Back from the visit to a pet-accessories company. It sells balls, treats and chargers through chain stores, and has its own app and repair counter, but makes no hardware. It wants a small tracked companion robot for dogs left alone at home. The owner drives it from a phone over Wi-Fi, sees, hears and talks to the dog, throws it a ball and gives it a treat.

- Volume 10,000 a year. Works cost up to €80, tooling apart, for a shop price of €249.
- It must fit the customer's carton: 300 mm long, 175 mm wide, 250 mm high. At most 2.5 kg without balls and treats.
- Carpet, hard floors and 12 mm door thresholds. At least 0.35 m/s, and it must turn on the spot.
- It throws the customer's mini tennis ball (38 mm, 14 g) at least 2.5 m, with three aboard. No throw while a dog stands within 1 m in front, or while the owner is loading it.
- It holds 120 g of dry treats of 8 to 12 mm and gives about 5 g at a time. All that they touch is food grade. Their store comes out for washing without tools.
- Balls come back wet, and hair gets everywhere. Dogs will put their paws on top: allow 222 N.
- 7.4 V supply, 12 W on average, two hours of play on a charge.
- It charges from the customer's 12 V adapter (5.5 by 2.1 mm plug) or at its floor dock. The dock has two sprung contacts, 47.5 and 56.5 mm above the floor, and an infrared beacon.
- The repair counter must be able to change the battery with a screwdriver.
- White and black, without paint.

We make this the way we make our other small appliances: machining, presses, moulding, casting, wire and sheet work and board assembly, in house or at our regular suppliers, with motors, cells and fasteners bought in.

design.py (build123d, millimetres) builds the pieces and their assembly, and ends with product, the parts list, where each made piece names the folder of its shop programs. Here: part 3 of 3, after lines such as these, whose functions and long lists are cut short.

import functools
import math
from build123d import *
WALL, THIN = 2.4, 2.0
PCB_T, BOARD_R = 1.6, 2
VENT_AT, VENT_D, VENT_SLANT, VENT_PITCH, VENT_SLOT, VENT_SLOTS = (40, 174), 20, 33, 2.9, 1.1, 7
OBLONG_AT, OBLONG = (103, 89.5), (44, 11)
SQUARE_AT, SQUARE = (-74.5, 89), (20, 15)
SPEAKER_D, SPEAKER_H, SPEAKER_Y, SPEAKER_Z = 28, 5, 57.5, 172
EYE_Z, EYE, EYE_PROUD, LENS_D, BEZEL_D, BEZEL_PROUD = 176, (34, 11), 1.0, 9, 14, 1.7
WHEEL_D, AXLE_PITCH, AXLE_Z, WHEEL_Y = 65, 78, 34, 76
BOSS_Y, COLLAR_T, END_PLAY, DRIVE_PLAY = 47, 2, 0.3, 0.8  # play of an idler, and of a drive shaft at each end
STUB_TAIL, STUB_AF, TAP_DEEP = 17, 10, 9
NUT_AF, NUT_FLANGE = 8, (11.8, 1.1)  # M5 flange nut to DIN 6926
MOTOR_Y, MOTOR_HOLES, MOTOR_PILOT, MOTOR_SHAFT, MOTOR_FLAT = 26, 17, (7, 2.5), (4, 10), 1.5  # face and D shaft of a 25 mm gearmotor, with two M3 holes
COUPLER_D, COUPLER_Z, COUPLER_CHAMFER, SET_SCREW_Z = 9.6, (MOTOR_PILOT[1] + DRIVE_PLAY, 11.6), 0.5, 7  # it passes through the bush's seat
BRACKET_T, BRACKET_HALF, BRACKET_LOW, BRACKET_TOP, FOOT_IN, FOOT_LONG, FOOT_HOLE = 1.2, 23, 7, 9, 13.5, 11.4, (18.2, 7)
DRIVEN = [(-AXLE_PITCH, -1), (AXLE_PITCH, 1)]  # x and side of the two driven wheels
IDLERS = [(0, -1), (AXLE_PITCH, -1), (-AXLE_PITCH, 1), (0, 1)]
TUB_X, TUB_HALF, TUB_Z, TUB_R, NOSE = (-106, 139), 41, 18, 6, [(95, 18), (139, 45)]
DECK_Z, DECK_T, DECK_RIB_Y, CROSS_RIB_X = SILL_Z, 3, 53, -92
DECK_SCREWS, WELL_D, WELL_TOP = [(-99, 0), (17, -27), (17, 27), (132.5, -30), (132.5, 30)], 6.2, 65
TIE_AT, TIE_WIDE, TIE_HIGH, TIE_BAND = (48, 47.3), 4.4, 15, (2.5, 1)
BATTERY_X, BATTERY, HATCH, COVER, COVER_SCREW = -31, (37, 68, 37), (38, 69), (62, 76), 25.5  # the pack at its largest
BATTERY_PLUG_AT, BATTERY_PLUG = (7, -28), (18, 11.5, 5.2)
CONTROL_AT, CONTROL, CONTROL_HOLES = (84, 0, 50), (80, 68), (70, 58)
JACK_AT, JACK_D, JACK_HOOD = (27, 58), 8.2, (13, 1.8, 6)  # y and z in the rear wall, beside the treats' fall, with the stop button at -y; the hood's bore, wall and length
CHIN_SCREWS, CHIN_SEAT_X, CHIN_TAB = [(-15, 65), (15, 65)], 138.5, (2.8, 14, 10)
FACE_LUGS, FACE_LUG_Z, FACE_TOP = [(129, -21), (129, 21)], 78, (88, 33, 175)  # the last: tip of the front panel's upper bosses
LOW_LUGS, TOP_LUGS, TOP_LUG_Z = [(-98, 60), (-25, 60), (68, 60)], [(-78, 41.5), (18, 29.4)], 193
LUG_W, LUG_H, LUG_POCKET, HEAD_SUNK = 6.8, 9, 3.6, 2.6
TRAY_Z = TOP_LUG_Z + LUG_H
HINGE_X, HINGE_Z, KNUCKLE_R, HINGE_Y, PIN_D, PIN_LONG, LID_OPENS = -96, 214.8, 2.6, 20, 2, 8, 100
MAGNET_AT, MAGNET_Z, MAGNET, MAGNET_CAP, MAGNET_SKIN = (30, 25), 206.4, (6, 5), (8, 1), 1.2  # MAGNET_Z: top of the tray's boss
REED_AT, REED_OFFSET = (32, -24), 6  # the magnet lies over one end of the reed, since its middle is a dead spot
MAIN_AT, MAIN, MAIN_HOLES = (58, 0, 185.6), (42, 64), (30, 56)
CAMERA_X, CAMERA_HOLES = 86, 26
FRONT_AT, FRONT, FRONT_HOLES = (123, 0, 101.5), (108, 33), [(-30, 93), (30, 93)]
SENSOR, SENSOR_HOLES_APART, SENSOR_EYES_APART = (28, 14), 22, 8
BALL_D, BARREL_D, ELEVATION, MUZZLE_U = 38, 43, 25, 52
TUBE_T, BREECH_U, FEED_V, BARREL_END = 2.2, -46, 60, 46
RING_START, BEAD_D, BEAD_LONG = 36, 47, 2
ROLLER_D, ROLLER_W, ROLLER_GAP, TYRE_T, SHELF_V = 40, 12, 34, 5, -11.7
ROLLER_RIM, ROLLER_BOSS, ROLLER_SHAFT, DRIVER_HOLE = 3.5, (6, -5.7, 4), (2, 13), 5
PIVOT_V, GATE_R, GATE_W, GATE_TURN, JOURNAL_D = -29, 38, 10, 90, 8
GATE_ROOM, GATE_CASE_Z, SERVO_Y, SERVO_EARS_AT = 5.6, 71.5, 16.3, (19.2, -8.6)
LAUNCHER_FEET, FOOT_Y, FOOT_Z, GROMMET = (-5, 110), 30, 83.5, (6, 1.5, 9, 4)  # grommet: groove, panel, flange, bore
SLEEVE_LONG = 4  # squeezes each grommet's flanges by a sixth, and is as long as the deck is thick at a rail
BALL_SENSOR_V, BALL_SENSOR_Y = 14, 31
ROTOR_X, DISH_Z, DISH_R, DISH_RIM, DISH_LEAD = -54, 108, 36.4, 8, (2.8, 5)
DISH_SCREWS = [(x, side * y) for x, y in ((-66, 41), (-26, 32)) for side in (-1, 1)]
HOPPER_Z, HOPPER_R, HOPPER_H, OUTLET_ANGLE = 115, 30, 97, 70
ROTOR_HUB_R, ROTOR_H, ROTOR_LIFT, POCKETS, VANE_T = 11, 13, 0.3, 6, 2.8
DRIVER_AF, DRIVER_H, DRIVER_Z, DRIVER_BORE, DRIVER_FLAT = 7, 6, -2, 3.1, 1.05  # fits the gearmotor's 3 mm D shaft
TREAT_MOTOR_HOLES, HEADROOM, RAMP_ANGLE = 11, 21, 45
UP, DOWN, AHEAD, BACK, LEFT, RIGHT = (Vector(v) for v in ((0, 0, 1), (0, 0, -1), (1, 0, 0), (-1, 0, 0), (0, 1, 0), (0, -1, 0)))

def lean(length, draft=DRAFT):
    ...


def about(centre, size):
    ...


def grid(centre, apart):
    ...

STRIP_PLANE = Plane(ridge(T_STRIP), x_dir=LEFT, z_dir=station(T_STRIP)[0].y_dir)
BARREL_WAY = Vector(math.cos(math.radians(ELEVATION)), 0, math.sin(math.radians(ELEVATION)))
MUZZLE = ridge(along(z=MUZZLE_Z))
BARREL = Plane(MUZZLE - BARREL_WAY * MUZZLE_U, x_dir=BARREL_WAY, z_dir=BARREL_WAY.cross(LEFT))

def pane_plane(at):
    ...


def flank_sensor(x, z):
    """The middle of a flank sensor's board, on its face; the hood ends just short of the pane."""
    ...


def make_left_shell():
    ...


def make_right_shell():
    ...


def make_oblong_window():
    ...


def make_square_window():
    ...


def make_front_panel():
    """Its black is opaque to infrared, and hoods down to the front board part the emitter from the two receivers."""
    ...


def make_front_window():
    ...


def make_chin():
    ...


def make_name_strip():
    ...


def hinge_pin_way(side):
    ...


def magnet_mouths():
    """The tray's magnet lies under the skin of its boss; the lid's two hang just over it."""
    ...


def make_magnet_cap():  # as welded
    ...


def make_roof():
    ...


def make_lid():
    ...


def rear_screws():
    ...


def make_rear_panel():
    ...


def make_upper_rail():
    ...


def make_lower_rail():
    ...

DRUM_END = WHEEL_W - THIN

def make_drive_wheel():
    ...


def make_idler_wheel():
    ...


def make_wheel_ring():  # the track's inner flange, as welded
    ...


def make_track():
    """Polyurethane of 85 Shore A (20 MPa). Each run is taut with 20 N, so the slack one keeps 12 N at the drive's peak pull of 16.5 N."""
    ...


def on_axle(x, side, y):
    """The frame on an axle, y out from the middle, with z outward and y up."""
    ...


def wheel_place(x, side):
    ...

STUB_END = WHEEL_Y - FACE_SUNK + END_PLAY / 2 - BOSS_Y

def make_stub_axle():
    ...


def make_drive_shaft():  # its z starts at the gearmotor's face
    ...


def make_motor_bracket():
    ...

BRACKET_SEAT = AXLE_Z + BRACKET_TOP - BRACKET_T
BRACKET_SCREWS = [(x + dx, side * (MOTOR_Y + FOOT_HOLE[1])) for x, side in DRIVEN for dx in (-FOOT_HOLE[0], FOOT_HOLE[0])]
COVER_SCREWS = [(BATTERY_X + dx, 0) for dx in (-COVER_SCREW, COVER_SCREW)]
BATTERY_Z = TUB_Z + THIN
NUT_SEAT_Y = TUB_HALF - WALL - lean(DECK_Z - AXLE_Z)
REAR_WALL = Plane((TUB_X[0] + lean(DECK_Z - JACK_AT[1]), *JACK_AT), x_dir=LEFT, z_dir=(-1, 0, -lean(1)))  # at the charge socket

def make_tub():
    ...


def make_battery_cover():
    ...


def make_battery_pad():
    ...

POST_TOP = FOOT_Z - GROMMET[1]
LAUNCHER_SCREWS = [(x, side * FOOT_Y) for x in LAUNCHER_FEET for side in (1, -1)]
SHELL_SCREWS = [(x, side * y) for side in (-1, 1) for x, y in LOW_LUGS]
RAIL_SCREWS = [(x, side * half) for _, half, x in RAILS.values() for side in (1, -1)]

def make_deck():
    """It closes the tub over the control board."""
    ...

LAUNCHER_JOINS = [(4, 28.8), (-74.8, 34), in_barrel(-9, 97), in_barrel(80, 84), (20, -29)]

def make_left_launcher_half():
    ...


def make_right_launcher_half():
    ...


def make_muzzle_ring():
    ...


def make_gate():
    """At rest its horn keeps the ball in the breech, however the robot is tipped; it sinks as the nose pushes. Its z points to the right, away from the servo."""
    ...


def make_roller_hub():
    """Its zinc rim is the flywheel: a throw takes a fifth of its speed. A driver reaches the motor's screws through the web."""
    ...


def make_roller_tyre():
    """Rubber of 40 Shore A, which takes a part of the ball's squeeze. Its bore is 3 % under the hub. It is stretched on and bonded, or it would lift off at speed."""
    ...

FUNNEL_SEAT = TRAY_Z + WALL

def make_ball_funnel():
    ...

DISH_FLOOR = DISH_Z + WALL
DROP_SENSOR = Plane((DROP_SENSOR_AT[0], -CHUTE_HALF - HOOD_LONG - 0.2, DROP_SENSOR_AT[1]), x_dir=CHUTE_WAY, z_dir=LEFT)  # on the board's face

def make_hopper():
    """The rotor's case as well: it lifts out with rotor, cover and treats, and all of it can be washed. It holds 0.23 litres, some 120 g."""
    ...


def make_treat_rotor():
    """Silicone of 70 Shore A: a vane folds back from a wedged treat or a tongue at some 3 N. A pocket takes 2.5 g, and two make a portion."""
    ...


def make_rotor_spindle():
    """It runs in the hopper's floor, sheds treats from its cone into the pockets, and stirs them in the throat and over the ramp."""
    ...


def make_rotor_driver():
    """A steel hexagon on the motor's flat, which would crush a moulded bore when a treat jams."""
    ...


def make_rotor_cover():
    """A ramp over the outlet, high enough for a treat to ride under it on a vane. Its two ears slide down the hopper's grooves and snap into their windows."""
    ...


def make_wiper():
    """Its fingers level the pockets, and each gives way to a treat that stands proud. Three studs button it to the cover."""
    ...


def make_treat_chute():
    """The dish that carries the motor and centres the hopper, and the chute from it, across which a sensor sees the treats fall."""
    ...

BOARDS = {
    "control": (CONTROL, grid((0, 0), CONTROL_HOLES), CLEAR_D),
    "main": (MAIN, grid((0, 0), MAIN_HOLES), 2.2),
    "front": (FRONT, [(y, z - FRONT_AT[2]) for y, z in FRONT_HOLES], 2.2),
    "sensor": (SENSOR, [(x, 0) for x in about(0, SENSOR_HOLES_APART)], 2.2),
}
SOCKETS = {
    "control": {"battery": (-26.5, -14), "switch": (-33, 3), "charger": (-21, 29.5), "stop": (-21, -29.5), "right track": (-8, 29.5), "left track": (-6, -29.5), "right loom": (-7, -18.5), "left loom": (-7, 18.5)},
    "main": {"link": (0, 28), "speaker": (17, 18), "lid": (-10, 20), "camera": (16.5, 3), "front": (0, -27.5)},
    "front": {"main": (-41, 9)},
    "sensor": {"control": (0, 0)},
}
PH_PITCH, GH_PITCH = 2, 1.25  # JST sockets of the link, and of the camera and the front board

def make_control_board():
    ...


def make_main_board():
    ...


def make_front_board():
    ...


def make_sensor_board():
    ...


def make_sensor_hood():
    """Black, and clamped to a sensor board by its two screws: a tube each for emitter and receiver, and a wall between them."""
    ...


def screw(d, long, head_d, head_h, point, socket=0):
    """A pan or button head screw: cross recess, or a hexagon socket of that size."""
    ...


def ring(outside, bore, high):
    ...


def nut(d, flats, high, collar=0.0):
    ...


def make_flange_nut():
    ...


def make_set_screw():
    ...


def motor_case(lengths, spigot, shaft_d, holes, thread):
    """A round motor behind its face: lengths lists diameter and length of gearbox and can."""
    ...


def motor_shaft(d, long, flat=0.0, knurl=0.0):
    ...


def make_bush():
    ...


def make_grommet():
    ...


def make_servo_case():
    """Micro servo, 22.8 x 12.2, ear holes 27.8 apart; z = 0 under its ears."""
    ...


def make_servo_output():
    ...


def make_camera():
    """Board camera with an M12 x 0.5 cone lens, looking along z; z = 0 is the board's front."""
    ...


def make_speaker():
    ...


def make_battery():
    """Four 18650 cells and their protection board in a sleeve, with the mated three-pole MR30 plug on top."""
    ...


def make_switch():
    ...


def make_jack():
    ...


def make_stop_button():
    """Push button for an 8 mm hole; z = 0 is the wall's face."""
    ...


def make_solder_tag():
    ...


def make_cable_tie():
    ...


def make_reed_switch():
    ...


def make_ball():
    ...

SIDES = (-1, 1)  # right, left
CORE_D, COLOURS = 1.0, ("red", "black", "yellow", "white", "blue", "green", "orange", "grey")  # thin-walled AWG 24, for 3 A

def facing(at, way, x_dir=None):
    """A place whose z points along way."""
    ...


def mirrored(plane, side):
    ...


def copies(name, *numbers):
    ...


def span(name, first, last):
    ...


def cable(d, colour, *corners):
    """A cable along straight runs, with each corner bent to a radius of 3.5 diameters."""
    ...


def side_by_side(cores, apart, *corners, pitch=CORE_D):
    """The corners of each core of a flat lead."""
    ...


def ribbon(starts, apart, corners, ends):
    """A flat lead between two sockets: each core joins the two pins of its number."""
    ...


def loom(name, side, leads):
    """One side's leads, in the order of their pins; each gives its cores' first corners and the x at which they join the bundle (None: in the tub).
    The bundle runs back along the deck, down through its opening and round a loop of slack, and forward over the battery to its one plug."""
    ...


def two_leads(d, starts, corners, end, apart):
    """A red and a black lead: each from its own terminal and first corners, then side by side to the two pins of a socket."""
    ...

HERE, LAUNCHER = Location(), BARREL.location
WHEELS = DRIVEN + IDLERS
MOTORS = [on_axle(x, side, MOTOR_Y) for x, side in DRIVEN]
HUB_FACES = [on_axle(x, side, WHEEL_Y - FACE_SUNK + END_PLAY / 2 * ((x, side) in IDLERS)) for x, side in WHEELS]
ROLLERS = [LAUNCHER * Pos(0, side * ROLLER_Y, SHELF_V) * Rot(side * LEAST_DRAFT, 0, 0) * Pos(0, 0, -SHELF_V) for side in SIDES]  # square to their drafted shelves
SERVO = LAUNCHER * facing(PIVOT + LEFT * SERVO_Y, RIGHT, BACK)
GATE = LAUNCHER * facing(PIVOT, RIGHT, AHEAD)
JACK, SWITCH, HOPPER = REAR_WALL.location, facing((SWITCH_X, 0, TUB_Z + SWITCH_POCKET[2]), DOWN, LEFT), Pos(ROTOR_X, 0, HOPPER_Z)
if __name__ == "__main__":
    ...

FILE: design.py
    STOP = Pos(0, -2 * JACK_AT[0], 0) * JACK
    SENSORS = [mirrored(Plane(flank_sensor(*at) + RIGHT * PCB_T, x_dir=AHEAD, z_dir=LEFT), side) for side in SIDES for at in (OBLONG_AT, SQUARE_AT)]
    SENSORS += [LAUNCHER * facing((BREECH_U, -BALL_SENSOR_Y - PCB_T, BALL_SENSOR_V), LEFT, UP), DROP_SENSOR.offset(-PCB_T).location]
    MAIN_PLACE, FRONT_PLACE = facing(MAIN_AT, DOWN, AHEAD), facing(Vector(FRONT_AT) + BACK * PCB_T, AHEAD, LEFT)
    CAMERA = facing((CAMERA_X, 0, EYE_Z), AHEAD, LEFT)
    GROMMETS = [Pos(x, y, FOOT_Z + GROMMET[1]) for x, y in LAUNCHER_SCREWS]
    BALL_AT = BARREL.from_local_coords((BREECH_U + (BALL_D - BARREL_D) / 2, 0, (BALL_D - BARREL_D) / 2))
    TREAT_MOTOR_PLACE = Pos(ROTOR_X, 0, DISH_Z) * Rot(0, 0, 90)
    WASHER_T, PLAIN_T, TAG_T = 0.8, 0.5, 0.3
    RAIL_SEATS = [Pos(x, y, DECK_Z + SLEEVE_LONG) for x, y in RAIL_SCREWS]
    TAGS = [RAIL_SEATS[k] * Pos(0, 0, WASHER_T) * Rot(0, 0, turn) for k, turn in ((0, 165), (2, 185))]
    SLEEVES = [Pos(x, y, POST_TOP) for x, y in LAUNCHER_SCREWS]

    drive_wheel, idler_wheel, wheel_ring, track = make_drive_wheel(), make_idler_wheel(), make_wheel_ring(), make_track()
    stub_axle, drive_shaft, bracket, bush = make_stub_axle(), make_drive_shaft(), make_motor_bracket(), make_bush()
    oblong, square, sensor_board, sensor_hood = make_oblong_window(), make_square_window(), make_sensor_board(), make_sensor_hood()
    roller_hub, roller_tyre, grommet, tag, set_screw = make_roller_hub(), make_roller_tyre(), make_grommet(), make_solder_tag(), make_set_screw()
    track_motor, track_motor_shaft = motor_case([(25, 21), (24.4, 30.8)], MOTOR_PILOT, MOTOR_SHAFT[0], MOTOR_HOLES, 3), motor_shaft(MOTOR_SHAFT[0] - 0.02, MOTOR_SHAFT[1], MOTOR_FLAT)
    roller_motor, roller_motor_shaft = motor_case([(24.4, 30.8)], (6.45, 1.7), ROLLER_SHAFT[0], MOTOR_HOLES, 3), motor_shaft(*ROLLER_SHAFT, knurl=6)
    case_screw, long_screw, small_screw, long_small_screw = screw(2.9, 9.5, 5.5, 2.4, 2.3), screw(2.9, 13, 5.5, 2.4, 2.3), screw(2, 6, 3.8, 1.7, 1.6), screw(2, 8, 3.8, 1.7, 1.6)
    m3x8, m3x6, m3x5, m2x6, m2x5 = screw(3, 8, 5.7, 1.65, 0.4, 2), screw(3, 6, 5.6, 2.4, 0.4), screw(3, 5, 5.6, 2.4, 0.4), screw(2, 6, 4, 1.6, 0.25), screw(2, 5, 4, 1.6, 0.25)
    washer, locknut, m3x10 = ring(9, 3.2, WASHER_T), make_flange_nut(), screw(3, 10, 5.7, 1.65, 0.4, 2)
    lock_washer, plain_washer, sleeve, cable_tie = ring(6.2, 3.1, WASHER_T), ring(7, 3.2, PLAIN_T), ring(GROMMET[3], 3.1, SLEEVE_LONG), make_cable_tie()
    magnet, magnet_cap, hinge_pin = ring(MAGNET[0], 0, MAGNET[1]), make_magnet_cap(), ring(PIN_D, 0, PIN_LONG)
    socket_nut = nut(8, 13, 4)

    assembly = Compound(children=[
        HERE * make_tub(),  # Tub-1
        HERE * make_deck(),  # Deck-1
        HERE * make_right_shell(),  # Right shell-1
        HERE * make_left_shell(),  # Left shell-1
        HERE * make_front_panel(),  # Front panel-1
        HERE * make_front_window(),  # Front window-1
        HERE * make_chin(),  # Chin-1
        HERE * make_roof(),  # Roof-1
        HERE * make_lid(),  # Lid-1
        HERE * make_rear_panel(),  # Rear panel-1
        STRIP_PLANE.location * make_name_strip(),  # Name strip-1
        *[mirrored(pane_plane(OBLONG_AT), side) * oblong for side in SIDES],  # Oblong window
        *[mirrored(pane_plane(SQUARE_AT), side) * square for side in SIDES],  # Square window
        HERE * make_upper_rail(),  # Upper rail-1
        HERE * make_lower_rail(),  # Lower rail-1
        *[wheel_place(x, side) * drive_wheel for x, side in DRIVEN],  # Drive wheel
        *[wheel_place(x, side) * idler_wheel for x, side in IDLERS],  # Idler wheel
        *[wheel_place(x, side) * Pos(0, 0, DRUM_END) * wheel_ring for x, side in WHEELS],  # Wheel ring
        *[on_axle(0, side, WHEEL_Y - (WALL + DRUM_END) / 2) * track for side in SIDES],  # Track
        *[place * washer for place in HUB_FACES],  # Wheel washer
        *[place * Pos(0, 0, WASHER_T) * m3x8 for place in HUB_FACES],  # Wheel screw
        *[on_axle(x, side, BOSS_Y) * stub_axle for x, side in IDLERS],  # Stub axle
        *[on_axle(x, side, NUT_SEAT_Y - lean(NUT_FLANGE[0] / 2)) * Rot(180, 0, 30) * locknut for x, side in IDLERS],  # Locknut
        *[on_axle(x, side, BOSS_Y) * bush for x, side in DRIVEN],  # Bush
        *[place * drive_shaft for place in MOTORS],  # Drive shaft
        *[place * facing((0, MOTOR_FLAT + 4, SET_SCREW_Z), LEFT) * set_screw for place in MOTORS],  # Set screw
        *[place * bracket for place in MOTORS],  # Motor bracket
        *[place * track_motor for place in MOTORS],  # Track motor
        *[place * track_motor_shaft for place in MOTORS],  # Track motor shaft
        *[place * Pos(x, 0, BRACKET_T) * lock_washer for place in MOTORS for x in about(0, MOTOR_HOLES)],  # Track motor washer
        *[place * Pos(x, 0, BRACKET_T + WASHER_T) * m3x5 for place in MOTORS for x in about(0, MOTOR_HOLES)],  # Track motor screw
        *[Pos(x, y, BRACKET_SEAT + BRACKET_T) * case_screw for x, y in BRACKET_SCREWS],  # Bracket screw
        Pos(BATTERY_X, 0, BATTERY_Z) * make_battery(),  # Battery-1
        Pos(BATTERY_X, 0, BATTERY_Z + BATTERY[2]) * make_battery_pad(),  # Battery pad-1
        Pos(BATTERY_X, 0, TUB_Z) * make_battery_cover(),  # Battery cover-1
        *[facing((x, y, TUB_Z), DOWN) * case_screw for x, y in COVER_SCREWS],  # Cover screw
        SWITCH * make_switch(),  # Power switch-1
        JACK * make_jack(),  # Charge socket-1
        STOP * make_stop_button(),  # Stop button-1
        *[place * Pos(0, 0, -WALL - 4) * socket_nut for place in (JACK, STOP)],  # Socket nut
        Pos(CONTROL_AT) * make_control_board(),  # Control board-1
        *[Pos(x, y, CONTROL_AT[2] + PCB_T) * case_screw for x, y in grid(CONTROL_AT, CONTROL_HOLES)],  # Control board screw
        *[facing((CHIN_SEAT_X - CHIN_TAB[0], y, z), BACK) * case_screw for y, z in CHIN_SCREWS],  # Chin screw
        *[facing((x, y, WELL_TOP - WALL), DOWN) * case_screw for x, y in DECK_SCREWS],  # Deck screw
        *[place * Pos(0, 0, -SLEEVE_LONG) * sleeve for place in RAIL_SEATS],  # Rail sleeve
        *[place * washer for place in RAIL_SEATS],  # Rail washer
        *[place * tag for place in TAGS],  # Solder tag
        *[place * Pos(0, 0, WASHER_T + TAG_T * (place.position.Y > 0)) * m3x10 for place in RAIL_SEATS],  # Rail screw
        *[Pos(TIE_AT[0], side * TIE_AT[1], DECK_Z) * cable_tie for side in SIDES],  # Cable tie
        LAUNCHER * make_left_launcher_half(),  # Left launcher half-1
        LAUNCHER * make_right_launcher_half(),  # Right launcher half-1
        *[LAUNCHER * facing((u, -WALL, v), RIGHT) * case_screw for u, v in LAUNCHER_JOINS],  # Launcher screw
        LAUNCHER * facing((RING_START + 0.1, 0, 0), AHEAD) * make_muzzle_ring(),  # Muzzle ring-1
        SERVO * make_servo_case(),  # Gate servo-1
        SERVO * make_servo_output(),  # Gate servo output-1
        *[SERVO * facing((-u, 0, 0), DOWN) * long_small_screw for u in SERVO_EARS_AT],  # Servo screw
        GATE * make_gate(),  # Gate-1
        GATE * Pos(0, 0, -0.5) * m2x6,  # Gate screw-1
        *[place * Pos(0, 0, SHELF_V) * roller_motor for place in ROLLERS],  # Roller motor
        *[place * Pos(0, 0, SHELF_V) * roller_motor_shaft for place in ROLLERS],  # Roller motor shaft
        *[place * Pos(x, 0, SHELF_V + WALL) * plain_washer for place in ROLLERS for x in about(0, MOTOR_HOLES)],  # Roller motor washer
        *[place * Pos(x, 0, SHELF_V + WALL + PLAIN_T) * m3x6 for place in ROLLERS for x in about(0, MOTOR_HOLES)],  # Roller motor screw
        *[place * roller_hub for place in ROLLERS],  # Roller hub
        *[place * roller_tyre for place in ROLLERS],  # Roller tyre
        *[place * grommet for place in GROMMETS],  # Grommet
        *[place * sleeve for place in SLEEVES],  # Mount sleeve
        *[place * Pos(0, 0, SLEEVE_LONG) * washer for place in SLEEVES],  # Mount washer
        *[place * Pos(0, 0, SLEEVE_LONG + WASHER_T) * long_screw for place in SLEEVES],  # Mount screw
        HERE * make_ball_funnel(),  # Ball funnel-1
        Pos(BALL_AT) * make_ball(),  # Ball-1
        HERE * make_treat_chute(),  # Treat chute-1
        *[Pos(x, y, DISH_FLOOR) * case_screw for x, y in DISH_SCREWS],  # Chute screw
        TREAT_MOTOR_PLACE * motor_case([(16, 15), (15.5, 26)], (5, 1), 3, TREAT_MOTOR_HOLES, 2),  # Treat motor-1
        Pos(ROTOR_X, 0, DISH_Z) * motor_shaft(3, 11, 1),  # Treat motor shaft-1
        *[Pos(ROTOR_X, y, DISH_FLOOR) * m2x5 for y in about(0, TREAT_MOTOR_HOLES)],  # Treat motor screw
        HOPPER * Pos(0, 0, DRIVER_Z) * make_rotor_driver(),  # Rotor driver-1
        HOPPER * make_hopper(),  # Hopper-1
        HOPPER * make_rotor_spindle(),  # Rotor spindle-1
        HOPPER * Pos(0, 0, ROTOR_LIFT) * make_treat_rotor(),  # Treat rotor-1
        HOPPER * make_rotor_cover(),  # Rotor cover-1
        HOPPER * make_wiper(),  # Wiper-1
        *[place * Pos(0, 0, PCB_T) * sensor_hood for place in SENSORS],  # Sensor hood
        *[place * sensor_board for place in SENSORS],  # Sensor board
        *[place * facing((x, 0, 0), DOWN) * long_small_screw for place in SENSORS for x in about(0, SENSOR_HOLES_APART)],  # Sensor screw
        FRONT_PLACE * make_front_board(),  # Front board-1
        *[FRONT_PLACE * facing((x, y, 0), DOWN) * small_screw for x, y in BOARDS["front"][1]],  # Front board screw
        CAMERA * make_camera(),  # Camera-1
        *[CAMERA * facing((x, 0, -1.2), DOWN) * small_screw for x in about(0, CAMERA_HOLES)],  # Camera screw
        *[facing((x, y, FACE_LUG_Z - WALL), DOWN) * case_screw for x, y in FACE_LUGS],  # Face screw
        *[facing((FACE_TOP[0] - WALL, side * FACE_TOP[1], FACE_TOP[2]), BACK) * case_screw for side in SIDES],  # Upper face screw

        facing((VENT_AT[0], -SPEAKER_Y, SPEAKER_Z), RIGHT) * make_speaker(),  # Speaker-1
        *[facing((x, y, DECK_Z + HEAD_SUNK), DOWN) * case_screw for x, y in SHELL_SCREWS],  # Shell screw
        MAIN_PLACE * make_main_board(),  # Main board-1
        *[MAIN_PLACE * Pos(x, y, PCB_T) * small_screw for x, y in BOARDS["main"][1]],  # Main board screw
        Pos(*REED_AT, TRAY_Z - 3) * make_reed_switch(),  # Lid switch-1
        *[Pos(mouth + UP * MAGNET_CAP[1]) * magnet for mouth in magnet_mouths()],  # Magnet
        *[Pos(mouth) * magnet_cap for mouth in magnet_mouths()],  # Magnet cap
        *[Pos(TOP_LUGS[0][0], side * TOP_LUGS[0][1], FUNNEL_SEAT) * case_screw for side in SIDES],  # Roof screw
        *[Pos(TOP_LUGS[1][0], side * TOP_LUGS[1][1], FUNNEL_SEAT + THIN) * long_screw for side in SIDES],  # Funnel screw
        *[facing(*hinge_pin_way(side)) * hinge_pin for side in SIDES],  # Hinge pin
        *[facing(seat + BACK * WALL, BACK) * case_screw for seat in rear_screws()],  # Rear screw
    ])

    WHITE, BLACK, GREY = "white plastic", "black plastic", "dark grey plastic"
    MADE = {
        "Tub": ("ABS", BLACK), "Deck": ("ABS", BLACK), "Battery cover": ("ABS", BLACK), "Battery pad": ("foam", "black rubber"),
        "Right shell": ("ABS", WHITE), "Left shell": ("ABS", WHITE), "Chin": ("ABS", WHITE), "Rear panel": ("ABS", WHITE), "Name strip": ("ABS", WHITE),
        "Front panel": ("PC", BLACK), "Roof": ("PC", BLACK), "Lid": ("PC", BLACK), "Front window": ("PC", "#b9b6ad plastic"),
        "Oblong window": ("PC", BLACK), "Square window": ("PC", BLACK), "Upper rail": ("mild steel S235", "chrome"), "Lower rail": ("mild steel S235", "chrome"),
        "Drive wheel": ("acetal (POM)", BLACK), "Idler wheel": ("acetal (POM)", BLACK), "Wheel ring": ("acetal (POM)", BLACK), "Track": ("TPU", "black rubber"),
        "Stub axle": ("cold-heading steel C10C", "zinc steel"), "Drive shaft": ("free-cutting steel 11SMnPb30", "blackened steel"), "Motor bracket": ("galvanised steel DX51D", "zinc steel"),
        "Left launcher half": ("ABS", GREY), "Right launcher half": ("ABS", GREY), "Muzzle ring": ("ABS", BLACK), "Ball funnel": ("ABS", GREY),
        "Gate": ("acetal (POM)", WHITE), "Roller hub": ("zinc", "zinc steel"), "Roller tyre": ("rubber NR", "black rubber"),
        "Hopper": ("PP", "light grey plastic"), "Rotor cover": ("PP", "light grey plastic"), "Treat chute": ("PP", "light grey plastic"),
        "Treat rotor": ("silicone", "white rubber"), "Rotor spindle": ("acetal (POM)", WHITE), "Rotor driver": ("sintered stainless steel", "stainless steel"), "Wiper": ("silicone", "white rubber"),
        "Control board": ("FR4", "green plastic"), "Main board": ("FR4", "green plastic"), "Front board": ("FR4", "black plastic"), "Sensor board": ("FR4", "black plastic"),
        "Sensor hood": ("ABS", BLACK), "Magnet cap": ("PC", BLACK),
    }
    STANDARD = {
        "TAPPING 2.9x9.5": ["Bracket screw", "Cover screw", "Control board screw", "Chin screw", "Deck screw", "Launcher screw", "Chute screw", "Face screw", "Upper face screw", "Shell screw", "Roof screw", "Rear screw"],
        "TAPPING 2.9x13": ["Mount screw", "Funnel screw"],
        "TAPPING 2x8": ["Servo screw", "Sensor screw"], "TAPPING 2x6": ["Front board screw", "Camera screw", "Main board screw"],
        "ISO7380 M3x8": ["Wheel screw"], "ISO7380 M3x10": ["Rail screw"], "ISO7045 M3x5": ["Track motor screw"], "ISO7045 M3x6": ["Roller motor screw"], "ISO7045 M2x6": ["Gate screw"], "ISO7045 M2x5": ["Treat motor screw"],
        "ISO4026 M3x4": ["Set screw"], "ISO7089 M3": ["Roller motor washer"], "ISO4035 M8x1": ["Socket nut"], "ISO2338 2x8": ["Hinge pin"],
        "MAGNET 6x5": ["Magnet"], "SWITCH rocker": ["Power switch"], "JACK 5.5x2.1": ["Charge socket"],
    }

    def unit(name, material, finish, grams, **more):
        return {"bought": name, "material": material, "finish": finish, "grams": grams, **more}

    def tapped(d, pitch, places, z, deep):
        return [{"male": False, "d": d, "pitch": pitch, "from": [x, y, z], "to": [x, y, z - deep]} for x, y in places]

    FACE_HOLES = tapped(3, 0.5, [(x, 0) for x in about(0, MOTOR_HOLES)], 0, 4)
    TRACK_MOTOR, ROLLER_MOTOR = "gear motor 25 mm, 45:1, 7.2 V, 130 rpm, 0.3 N m, 2.2 A at stall", "brushed DC motor 370, 7.2 V, 7500 rpm, 0.01 N m, 2.2 A at stall, knurled 2 mm shaft"
    TREAT_MOTOR, GATE_SERVO = "gear motor 16 mm, 300:1, 7.2 V, 20 rpm, 0.25 N m, 0.6 A at stall", "hobby servo micro 9 g, plastic gears, 0.15 N m"
    LARGE_WASHER = unit("large or penny washer ISO7093 M3, 9 x 0.8, zinc steel", "mild steel", "zinc steel", 0.35)
    SLEEVE = unit("brass spacer tube 4 x 3.1 x 4", "brass", "brass", 0.17)
    PIECES = {name: {"folder": name.lower().replace(" ", "_"), "material": material, "finish": finish} for name, (material, finish) in MADE.items()}
    PIECES |= {name: {"bought": size} for size, names in STANDARD.items() for name in names}
    PIECES |= {
        "Track motor": unit(TRACK_MOTOR, "steel", "zinc steel", 92, threads=FACE_HOLES), "Track motor shaft": unit(TRACK_MOTOR, "steel", "steel", 2),
        "Roller motor": unit(ROLLER_MOTOR, "steel", "zinc steel", 50, threads=FACE_HOLES), "Roller motor shaft": unit(ROLLER_MOTOR, "steel", "steel", 0.45),
        "Treat motor": unit(TREAT_MOTOR, "steel", "zinc steel", 32, threads=tapped(2, 0.4, [(x, 0) for x in about(0, TREAT_MOTOR_HOLES)], 0, 4)), "Treat motor shaft": unit(TREAT_MOTOR, "steel", "steel", 1),
        "Gate servo": unit(GATE_SERVO, "pa6, glass-filled", "blue plastic", 8.3), "Gate servo output": unit(GATE_SERVO, "brass", "brass", 0.7, threads=tapped(2, 0.4, [(0, 0)], 13.8, 4.5)),
        "Bush": unit("flanged sintered bush 6 x 10 x 10, flange 14 x 2", "sintered bronze SINT-A50, oil-soaked", "bronze, brass-coloured", 4.3),
        "Grommet": unit("rubber grommet for a 6 mm hole, 6 x 4, 1.5 mm panel", "rubber", "black rubber", 0.23, flexible=True),
        "Wheel washer": LARGE_WASHER, "Mount washer": LARGE_WASHER, "Rail washer": LARGE_WASHER, "Mount sleeve": SLEEVE, "Rail sleeve": SLEEVE,
        "Track motor washer": unit("spring lock washer M3, DIN 127 B, 3.1 x 6.2 x 0.8", "spring steel", "zinc steel", 0.12),
        "Locknut": unit("flange nut M5 with nylon insert, DIN 6926, zinc plated", "steel", "zinc steel", 2.1, threads=tapped(5, 0.8, [(0, 0)], 7, 7)),
        "Cable tie": unit("cable tie 2.5 x 100, nylon", "PA6", BLACK, 0.2, flexible=True),
        "Solder tag": unit("solder tag M3, straight", "brass, tinned", "tinned", 0.1),
        "Stop button": unit("momentary push button for an 8 mm hole, M8 x 1, red, 0.5 A", "PA6", "red plastic", 2, threads=[{"male": True, "d": 8, "pitch": 1, "from": [0, 0, 0], "to": [0, 0, -8]}]),
        "Battery": unit("lithium-ion battery pack 2S2P 18650, 7.4 V, 4.4 Ah, 12 A, with protection board, 10 k thermistor and three-pole MR30 plug", "steel", "blue plastic", 200),
        "Camera": unit("USB camera module 720p with its own H.264 encoder (1.5 Mbit/s), wide-angle M12 lens, 5 V 0.8 W", "FR4", BLACK, 7),
        "Speaker": unit("small loudspeaker 28 x 5, 4 ohm, 2 W", "steel", "zinc steel", 6),
        "Lid switch": unit("reed switch in a moulded case 14 x 3.6 x 3, 0.5 A", "PA6", BLACK, 0.4),
        "Ball": unit("mini tennis ball 38 mm", "rubber", "#c8dc32 felt", 14, prop=True),
    }
    PIECES["Wheel screw"]["finish"] = "zinc steel"
    PIECES["Stub axle"]["threads"] = tapped(3, 0.5, [(0, 0)], STUB_END, TAP_DEEP) + [{"male": True, "d": 5, "pitch": 0.8, "from": [0, 0, -1.5], "to": [0, 0, -STUB_TAIL]}]

    def put(*names, way=None, travel=60, path=None):
        flat = [n for name in names for n in ([name] if isinstance(name, str) else name)]
        return {"put": flat, "path": [list(move) for move in path]} if path else {"put": flat, "from": list(way), "travel": travel} if way is not None else {"put": flat}

    def group(name, *steps_):
        return {"group": name, "steps": list(steps_)}

    def wheel_name(k):
        return f"Drive wheel-{k + 1}" if k < len(DRIVEN) else f"Idler wheel-{k + 1 - len(DRIVEN)}"

    def sensor_steps(k, way):
        return [put(f"Sensor hood-{k}", way=way, travel=30), put(f"Sensor board-{k}", way=way, travel=30), put(copies("Sensor screw", 2 * k - 1, 2 * k), way=way, travel=30)]

    BARREL_UP = BARREL.z_dir
    ORDER = [put("Tub-1")]  # first the chassis
    for k, (x, side) in enumerate(IDLERS, 1):
        ORDER += [put(f"Locknut-{k}", way=UP), put(f"Stub axle-{k}", way=LEFT * side, travel=30)]
    for k, (x, side) in enumerate(DRIVEN, 1):  # shaft and bush line the motor up before its bracket is screwed down
        out = LEFT * side
        ORDER += [group(f"track motor {k}", put(f"Track motor-{k}", f"Track motor shaft-{k}"), put(f"Motor bracket-{k}", way=out, travel=20),
                        *(put(copies(name, 2 * k - 1, 2 * k), way=out, travel=20) for name in ("Track motor washer", "Track motor screw"))),
                  put(f"@track motor {k}", way=UP, travel=70), put(f"Drive shaft-{k}", way=out, travel=30), put(f"Bush-{k}", way=out, travel=45),
                  put(f"Set screw-{k}", copies("Bracket screw", 2 * k - 1, 2 * k), way=UP)]
    ORDER += [put("Power switch-1", way=DOWN, travel=30), put("Charge socket-1", way=REAR_WALL.z_dir, travel=30), put("Socket nut-1", path=[REAR_WALL.z_dir * -12, RIGHT * 8, UP * 30]),
              put("Stop button-1", way=REAR_WALL.z_dir, travel=30), put("Socket nut-2", path=[REAR_WALL.z_dir * -12, LEFT * 8, UP * 30]),
              put("Control board-1", way=UP), put(span("Control board screw", 1, 4), way=UP)]
    for k, (x, side) in enumerate(WHEELS):
        out = LEFT * side
        ORDER += [group(f"wheel {k + 1}", put(wheel_name(k)), put(f"Wheel ring-{k + 1}", way=-out, travel=20)), put(f"@wheel {k + 1}", way=out), put(f"Wheel washer-{k + 1}", way=out, travel=20), put(f"Wheel screw-{k + 1}", way=out, travel=20)]
    ORDER += [{"put": [track_name], "in_place": "wound"} for track_name in span("Track", 1, 2)]  # each is a closed loop, stretched over the wheels' flanges
    ORDER += [  # then the units, on the bench
        *(group(f"roller {k}", put(f"Roller hub-{k}"), put(f"Roller tyre-{k}", way=place.z_axis.direction, travel=20)) for k, place in enumerate(ROLLERS, 1)),
        group("launcher", put("Left launcher half-1"), put("Gate servo-1", "Gate servo output-1", way=LEFT), put(span("Servo screw", 1, 2), way=LEFT),
              put("Gate-1", "Muzzle ring-1", way=RIGHT), put("Gate screw-1", way=RIGHT), put("Right launcher half-1", way=RIGHT), put(span("Launcher screw", 1, 5), way=RIGHT),
              *(put(f"Roller motor-{k}", f"Roller motor shaft-{k}", way=place.y_axis.direction * side) for k, (side, place) in enumerate(zip(SIDES, ROLLERS), 1)),
              *(put(names, way=place.z_axis.direction) for k, place in enumerate(ROLLERS, 1)
                for names in (copies("Roller motor washer", 2 * k - 1, 2 * k), copies("Roller motor screw", 2 * k - 1, 2 * k), f"@roller {k}")), *sensor_steps(5, RIGHT),
              put(copies("Grommet", 1, 3), way=LEFT, travel=20), put(copies("Grommet", 2, 4), way=RIGHT, travel=20), put(span("Mount sleeve", 1, 4), way=DOWN, travel=20)),
        group("treat unit", put("Treat chute-1"), put("Treat motor-1", "Treat motor shaft-1", way=DOWN), put(span("Treat motor screw", 1, 2), way=UP), put("Rotor driver-1", way=UP), *sensor_steps(6, RIGHT)),
        group("rotor", put("Rotor spindle-1"), put("Treat rotor-1", way=DOWN, travel=20)),
        group("rotor cover", put("Rotor cover-1"), put("Wiper-1", way=AHEAD, travel=10)),
        group("hopper", put("Hopper-1"), put("@rotor", way=UP, travel=105), put("@rotor cover", way=UP, travel=90)),
        group("face", put("Front panel-1"), put("Front window-1", way=AHEAD, travel=20), put("Front board-1", "Camera-1", way=BACK), put(span("Front board screw", 1, 2), span("Camera screw", 1, 2), way=BACK)),
        *(group(name.lower(), put(f"{name}-1"), put(f"Oblong window-{k}", f"Square window-{k}", way=LEFT * side, travel=20), *sensor_steps(2 * k - 1, RIGHT * side), *sensor_steps(2 * k, RIGHT * side),
                *([put("Speaker-1", way=LEFT)] if side < 0 else [])) for k, (side, name) in enumerate(zip(SIDES, ("Right shell", "Left shell")), 1)),
        group("roof", put("Roof-1"), put("Main board-1", "Lid switch-1", way=DOWN), put(span("Main board screw", 1, 4), way=DOWN), put("Magnet-1", way=DOWN), put("Magnet cap-1", way=DOWN)),
        group("lid", put("Lid-1"), put(copies("Magnet", 2, 3), way=DOWN), put(copies("Magnet cap", 2, 3), way=DOWN)),
        group("battery", put("Battery-1"), put("Battery pad-1", way=UP)),
    ]
    ORDER += [  # then the upper body on its deck. Five screws from below free it as a whole, and lay motors, control board and plugs open
        group("upper body", put("Deck-1"), put("Chin-1", way=AHEAD, travel=20), put(span("Chin screw", 1, 2), way=BACK, travel=20),
              put("Upper rail-1", way=DOWN), put("Lower rail-1", way=DOWN), *(put(span(name, 1, count), way=UP) for name, count in (("Rail sleeve", 4), ("Rail washer", 4), ("Solder tag", 2), ("Rail screw", 4))),
              put("@launcher", way=UP), put(span("Mount washer", 1, 4), way=UP, travel=120), put(span("Mount screw", 1, 4), way=UP, travel=120),
              put("@treat unit", way=UP, travel=120), put(span("Chute screw", 1, 4), way=UP),
              put("@face", way=BARREL_WAY, travel=90), put(span("Face screw", 1, 2), way=DOWN),
              *({"put": [tie], "in_place": "tied"} for tie in span("Cable tie", 1, 2)),
              put("@right shell", way=RIGHT, travel=70), put("@left shell", way=LEFT, travel=70), put(span("Shell screw", 1, 6), way=DOWN), put(span("Upper face screw", 1, 2), way=BACK, travel=120),
              put("@roof", way=UP), put("Ball funnel-1", way=UP, travel=90), put(span("Roof screw", 1, 2), span("Funnel screw", 1, 2), way=UP),
              put("Name strip-1", way=STRIP_PLANE.z_dir, travel=20), put("@hopper", way=UP, travel=115), put("Ball-1", path=[BARREL_UP * (FEED_V + 4), UP * 90]),
              put("@lid", way=UP), *(put(f"Hinge pin-{k}", path=[RIGHT * side * 10, BACK * 40]) for k, side in enumerate(SIDES, 1)),
              put("Rear panel-1", way=BACK), put(span("Rear screw", 1, 4), way=BACK)),
        put("@upper body", way=UP), put(span("Deck screw", 1, 5), way=DOWN, travel=80),
        put("@battery", way=DOWN), put("Battery cover-1", way=DOWN), put(span("Cover screw", 1, 2), way=DOWN),
    ]

    WHEEL_JOINTS = ["right sprocket", "left sprocket", "right middle wheel", "right front wheel", "left rear wheel", "left middle wheel"]
    ROLLER_JOINTS = ["right roller", "left roller"]
    BODIES = {"body": ["Tub-1"]}
    BODIES |= {name: [wheel_name(k), f"Wheel ring-{k + 1}"] + [f"{piece}-{k + 1}" for piece in ("Wheel washer", "Wheel screw", "Drive shaft", "Set screw", "Track motor shaft") if k < len(DRIVEN)] for k, name in enumerate(WHEEL_JOINTS)}
    BODIES |= {name: [f"Roller motor shaft-{k}", f"Roller hub-{k}", f"Roller tyre-{k}"] for k, name in enumerate(ROLLER_JOINTS, 1)}
    BODIES |= {"gate": ["Gate servo output-1", "Gate-1", "Gate screw-1"], "treat rotor": ["Treat motor shaft-1", "Rotor driver-1", "Rotor spindle-1", "Treat rotor-1"], "lid": ["Lid-1", *copies("Magnet", 2, 3), *copies("Magnet cap", 2, 3)], "ball": ["Ball-1"]}

    def hinge(name, at, axis, **more):
        return {"name": name, "type": "hinge", "on": "body", "moves": name, "at": list(at), "axis": list(axis), **more}

    JOINTS = [hinge(name, (x, side * WHEEL_Y, AXLE_Z), LEFT) for name, (x, side) in zip(WHEEL_JOINTS, WHEELS)]
    JOINTS += [hinge(name, place.position, place.z_axis.direction * side) for name, place, side in zip(ROLLER_JOINTS, ROLLERS, SIDES)]
    JOINTS += [hinge("gate", GATE.position, LEFT, range=[0, GATE_TURN]), hinge("treat rotor", HOPPER.position, UP),
               hinge("lid", (HINGE_X, 0, HINGE_Z), RIGHT, range=[0, LID_OPENS], holds_by="hand"),
               {"name": "ball", "type": "slide", "on": "body", "moves": "ball", "at": list(BALL_AT), "axis": list(BARREL_WAY), "range": [0, 220], "loose": True}]  # the gate frees and pushes it, and the rollers throw it

    def into(board_name, socket, clear):
        """The last run of a cable: from so far over a board, straight into its socket."""
        place = {"control": Pos(CONTROL_AT), "main": MAIN_PLACE}[board_name]
        return [(place * Pos(*SOCKETS[board_name][socket], PCB_T + z)).position for z in (clear, 1)]

    def tags(place, can_d, back, onward):
        """A motor's two solder tags, and the way in which its leads leave them."""
        ends = [(place * Pos(x, 0, -back - 1.5)).position for x in about(0, 0.7 * can_d)]
        return [[end, end + Vector(onward)] for end in sorted(ends, key=lambda end: round(end.X) + end.Y / 100)]

    def behind(place, at=(0, 0), long=8):
        """Out of the socket on a board's back."""
        return [(place * Pos(*at, -z)).position for z in (1, long)]

    def edgewise(socket, pitch, k):
        """The last run of a lead into a socket that faces the control board's rear edge."""
        y = SOCKETS["control"][socket][1] + pitch * k
        return [(CONTROL_AT[0] - CONTROL[0] / 2 + dx, y, CONTROL_AT[2] + PCB_T + 2.6) for dx in (-14, 6)]

    def sensor_lead(k, long):
        return side_by_side(4, SENSORS[k - 1].x_axis.direction, *behind(SENSORS[k - 1], long=long))

    def front_sensor_lead(k):
        return [core + [(core[-1].X, core[-1].Y, 79)] for core in sensor_lead(k, 7.5)]

    LEAD, IN_TUB, X_PINS = 1.3, 14, (2.5, 0, 0)  # IN_TUB: the height over the control board at which leads turn down to it
    SWITCH_TAGS = [(SWITCH * Pos(x, 0, -16.5)).position for x in about(0, 7)]
    JACK_TAGS = [[(JACK * Pos(x, 0, z)).position for z in (-13, -19)] for x in about(0, 4)]
    STOP_TAGS = [[(STOP * Pos(x, 0, z)).position for z in (-13, -19)] for x in about(0, 4)]
    RAIL_TAGS = [[(place * Pos(*at)).position for at in ((10.5, 0, TAG_T + 0.5), (15, 1.5, 2))] for place in TAGS[::-1]]
    ROLLER_TAGS = [tags(place, 24.4, 30.8 - SHELF_V, (0, side * 5, -1.5)) for side, place in zip(SIDES, ROLLERS)]
    PLUG_END = Vector(BATTERY_X + BATTERY_PLUG_AT[0] + BATTERY_PLUG[0] / 2, BATTERY_PLUG_AT[1], BATTERY_Z + BATTERY[2] + BATTERY_PLUG[2] / 2)
    BATTERY_LOOP = [(-3, -28, 59.6), (-3, -27, 44), (-3, 16, 45), (0, 16, 27), (0, -14, 35), (30, -14, 35)]  # 90 mm of slack, by which the plug comes out of the hatch
    LINK = [start + way for start, way in zip(side_by_side(5, AHEAD, *into("main", "link", 13)[::-1], pitch=PH_PITCH),
                                              side_by_side(5, AHEAD, (58, 17, 171), (58, 17, 163.5), (58, -47, 163.5), (34, -47, 145), (34, -47, 92)))]
    # Each loom's loop lets the upper body stand 140 mm over the tub while its plug goes in, and the hairpins under the main board let the roof be raised 90 mm for its plugs.
    # Sockets hold crimped plugs, and soldered ends are sleeved
    CABLES = [
        *(cable(d, colour, PLUG_END + LEFT * 3.5 * k, *(Vector(corner) + Vector(1, 1, -1) * 2 * k for corner in BATTERY_LOOP), *edgewise("battery", 3.5, k))
          for k, d, colour in ((-1, 2, "red"), (0, 2, "black"), (1, CORE_D, "white"))),
        *(cable(LEAD, colour, at, at + UP * 4, *edgewise("switch", 2, k)) for at, k, colour in zip(SWITCH_TAGS, (-0.5, 0.5), COLOURS)),
        *two_leads(LEAD, JACK_TAGS, [(-66, 34.2, 64), (44, 34.2, 64)], into("control", "charger", IN_TUB), (5, 0, 0)),
        *two_leads(CORE_D, STOP_TAGS, [(-66, -34.2, 64), (44, -34.2, 64)], into("control", "stop", IN_TUB), (-5, 0, 0)),
        *two_leads(LEAD, tags(MOTORS[0], 24.4, 51.8, (0, 0, 16)), [(-58, 34.2, 60), (56, 34.2, 60), (66, 35, 66)], into("control", "right track", IN_TUB), X_PINS),
        *two_leads(LEAD, [[a, *(b + Vector(4 * side, 0, z) for z in (0, 25.6))] for side, (a, b) in zip(SIDES, tags(MOTORS[1], 24.4, 51.8, (0, -8.6, 6)))], [], into("control", "left track", IN_TUB), X_PINS),
        *loom("right loom", -1, [(front_sensor_lead(1), 84), (ROLLER_TAGS[0], 76), (sensor_lead(5, 9), 4), (LINK, 24), (sensor_lead(2, 9), -64), (sensor_lead(6, 9), -72)]),
        *loom("left loom", 1, [(RAIL_TAGS, 98), (front_sensor_lead(3), 84), (ROLLER_TAGS[1], 76), (side_by_side(3, LEFT, *((SERVO * Pos(x, 0, -13)).position for x in (-16.7, -27))), 56),
                               (sensor_lead(4, 9), -64), (tags(TREAT_MOTOR_PLACE, 15.5, 41, (-6, 2, -1)), None)]),
        *ribbon(side_by_side(8, LEFT, *behind(FRONT_PLACE, SOCKETS["front"]["main"], 10), pitch=GH_PITCH), (-1, 0.5, 0),
                [(108, -41, 150), (88, -40, 162), (67, -40, 163), (67, 46, 163), (67, 46, 171)], side_by_side(8, BACK, *into("main", "front", 13), pitch=GH_PITCH)),
        *ribbon(side_by_side(4, RIGHT, *behind(CAMERA, (-3, -4), 7), pitch=GH_PITCH), (1, -0.5, 0),
                [(77, 8, 164), (75, 42, 164), (75, 42, 171.5)], side_by_side(4, RIGHT, *into("main", "camera", 12.5), pitch=GH_PITCH)),
        *two_leads(CORE_D, [[(x, 2.8 - SPEAKER_Y, SPEAKER_Z - 9), (x, -47, SPEAKER_Z - 9)] for x in about(VENT_AT[0], 5)], [(49, -40, 165), (49, 14, 165), (49, 14, 174), (49, -18, 174)],
                   into("main", "speaker", 10.5), (0, -2, 0)),
        *two_leads(CORE_D, [[(x, REED_AT[1] - 1.8, TRAY_Z - 1.5), (x, -36, TRAY_Z - 1.5), (x, -36, 172)] for x in about(REED_AT[0], 6)], [], into("main", "lid", 12), (2, 0, 0)),
    ]

    THREAD_LOCKED = [(f"Wheel screw-{k}", axle) for k, axle in enumerate(span("Drive shaft", 1, 2) + span("Stub axle", 1, 4), 1)]
    THREAD_LOCKED += list(zip(span("Rail screw", 1, 4), 2 * ["Upper rail-1"] + 2 * ["Lower rail-1"]))
    THREAD_LOCKED += [pair for k in (1, 2) for pair in ((f"Set screw-{k}", f"Drive shaft-{k}"), (f"Treat motor screw-{k}", "Treat motor-1"),
                                                        *((name, f"Roller motor-{k}") for name in copies("Roller motor screw", 2 * k - 1, 2 * k)))]

    product = {
        "name": "Tracked pet companion robot",
        "yearly": 10000,
        "pieces": PIECES,
        "bodies": BODIES,
        "joins": [
            *([f"Wheel ring-{k + 1}", wheel_name(k), "weld"] for k in range(len(WHEELS))),
            *([f"Bush-{k}", "Tub-1", "press"] for k in (1, 2)),
            *([f"Roller hub-{k}", f"{other}-{k}", how] for k in (1, 2) for other, how in (("Roller motor shaft", "press"), ("Roller tyre", "glue"))),
            *([screw_name, other, "glue"] for screw_name, other in THREAD_LOCKED),  # a dry locking coat on the thread, which a driver undoes
            *([f"Cable tie-{k}", "Deck-1", "tie"] for k in (1, 2)),
            *([f"{pane} window-{k}", f"{shell} shell-1", "glue"] for pane in ("Oblong", "Square") for k, shell in ((1, "Right"), (2, "Left"))),
            *([f"Hinge pin-{k}", "Roof-1", "glue"] for k in (1, 2)),
            ["Front window-1", "Front panel-1", "glue"], ["Speaker-1", "Right shell-1", "glue"],
            ["Name strip-1", "Roof-1", "glue"], ["Lid switch-1", "Roof-1", "glue"], ["Battery pad-1", "Battery-1", "glue"],
            *([f"Magnet cap-{k}", other, "weld"] for k, other in enumerate(("Roof-1", "Lid-1", "Lid-1"), 1)),
            ["Power switch-1", "Tub-1", "snap"], ["Rotor driver-1", "Treat motor shaft-1", "glue"],
            ["Rotor spindle-1", "Rotor driver-1", "rests"], ["Treat rotor-1", "Rotor spindle-1", "press"],
            ["Hopper-1", "Treat chute-1", "rests"], ["Rotor cover-1", "Hopper-1", "snap"], ["Wiper-1", "Rotor cover-1", "snap"],
        ],
        "joints": JOINTS,
        "stops": [{"joint": "lid", "at": 0, "between": ["Lid-1", "Roof-1"]}, {"joint": "lid", "at": LID_OPENS, "between": ["Lid-1", "Rear panel-1"]}],
        "couples": [{"follows": WHEEL_JOINTS[k], "drive": WHEEL_JOINTS[side > 0], "between": [wheel_name(k), wheel_name(int(side > 0))], "belt": f"Track-{1 + (side > 0)}"} for k, (x, side) in enumerate(WHEELS) if k >= len(DRIVEN)],
        "drives": [
            *({"joint": WHEEL_JOINTS[k - 1], "by": [f"Track motor-{k}", f"Track motor shaft-{k}"], "rated": 0.3, "peak": 0.5, "speed": 780} for k in (1, 2)),  # the limit on each bridge's current sets its motor's peak
            *({"joint": ROLLER_JOINTS[k - 1], "by": [f"Roller motor-{k}", f"Roller motor shaft-{k}"], "rated": 0.01, "peak": 0.013, "speed": 36000} for k in (1, 2)),  # for the two seconds of a throw
            {"joint": "gate", "by": ["Gate servo-1", "Gate servo output-1"], "rated": 0.05, "peak": 0.15, "speed": 300},
            {"joint": "treat rotor", "by": ["Treat motor-1", "Treat motor shaft-1"], "rated": 0.25, "peak": 0.4, "speed": 120},
        ],
        "tools": [{"on": "Hopper-1", "at": [ROTOR_X, 0, HOPPER_Z + HOPPER_H / 2], "payload_kg": 0.15}, {"on": "Muzzle ring-1", "at": list(MUZZLE), "payload_kg": 0.045}],
        "rolls": {"along": [1, 0, 0], "wheels": [[name, wheel_name(k)] for k, name in enumerate(WHEEL_JOINTS)]},
        "carries": [{"on": ["Lid-1"], "newtons": 222}],  # a brief load, such as a dog's paws
        # Supply: 2S pack, 6 to 8.4 V (play ends at 6.4 V), 10 A fuse, then the transistor that the rocker switch turns on; switching off cuts every drive.
        #   VM, 10 A at most: three H-bridges, which work from 4.5 V, and two half-bridges. The controller reads the shunt of each, and cuts a stalled motor within a second.
        #     Two track motors (four MOSFETs each, which bear the stall current; the controller holds it to 1.5 A; own plugs), treat motor (DRV8251, limited to 0.25 A, left loom), two roller motors (half-bridges, pulsed to 1.5 A at the start, one on each loom).
        #     Two leads each; the bridges brake by shorting them. No encoders and no fan: a gyro on the control board holds the heading, and stops the drives when the robot tips.
        #   5 V, 2 A from the step-down converter: gate servo (three cores, left loom) and main board (five cores with the serial line and the lid switch, right loom).
        #   3.3 V, 0.4 A on the control board: controller, gyro and six sensor boards (four cores each: supply, pulse, signal, ground), read with the emitters on and off.
        #   3.3 V, 0.5 A on the main board: Wi-Fi module and front board (eight-core ribbon). The camera takes 5 V (USB), the speaker hangs on the amplifier.
        #   Charging: a 12 V adapter feeds the socket or the two rails (left loom); the controller senses each ahead of its diode. The charger on the control board
        #     takes 9 to 22 V, gives 1.5 A up to 8.4 V, and stops outside 0 to 50 C by the pack's thermistor (third core of the battery lead).
        #   The stop button (two cores, own plug) works a latch that cuts VM and the servo's 5 V, whatever the controller does. The next press restores them, and the drives then wait for a new command.
        #   The controller stops the drives when the link is lost. While the lid is open it stops the treat rotor, brakes the rollers and holds the gate at rest.
        "cables": CABLES,
        "order": ORDER,
        "show": [
            {"move": {"roll": 220}, "seconds": 1.5},
            {"move": {"right roller": 720, "left roller": 720, "gate": GATE_TURN, "ball": 48}, "seconds": 0.8, "steady": True},
            {"move": {"right roller": 1260, "left roller": 1260, "ball": 220}, "seconds": 0.6, "steady": True},
            {"move": {"gate": 0, "treat rotor": 180}, "seconds": 1.5},
            {"move": {"lid": LID_OPENS}, "seconds": 1},
            {"move": {"lid": 0, "roll": 0}, "seconds": 1.5},
        ],
        "spec": {"size": [271, 156, 223], "grams": 2200, "volts": 7.4, "watts": 12, "run_hours": 2},
    }
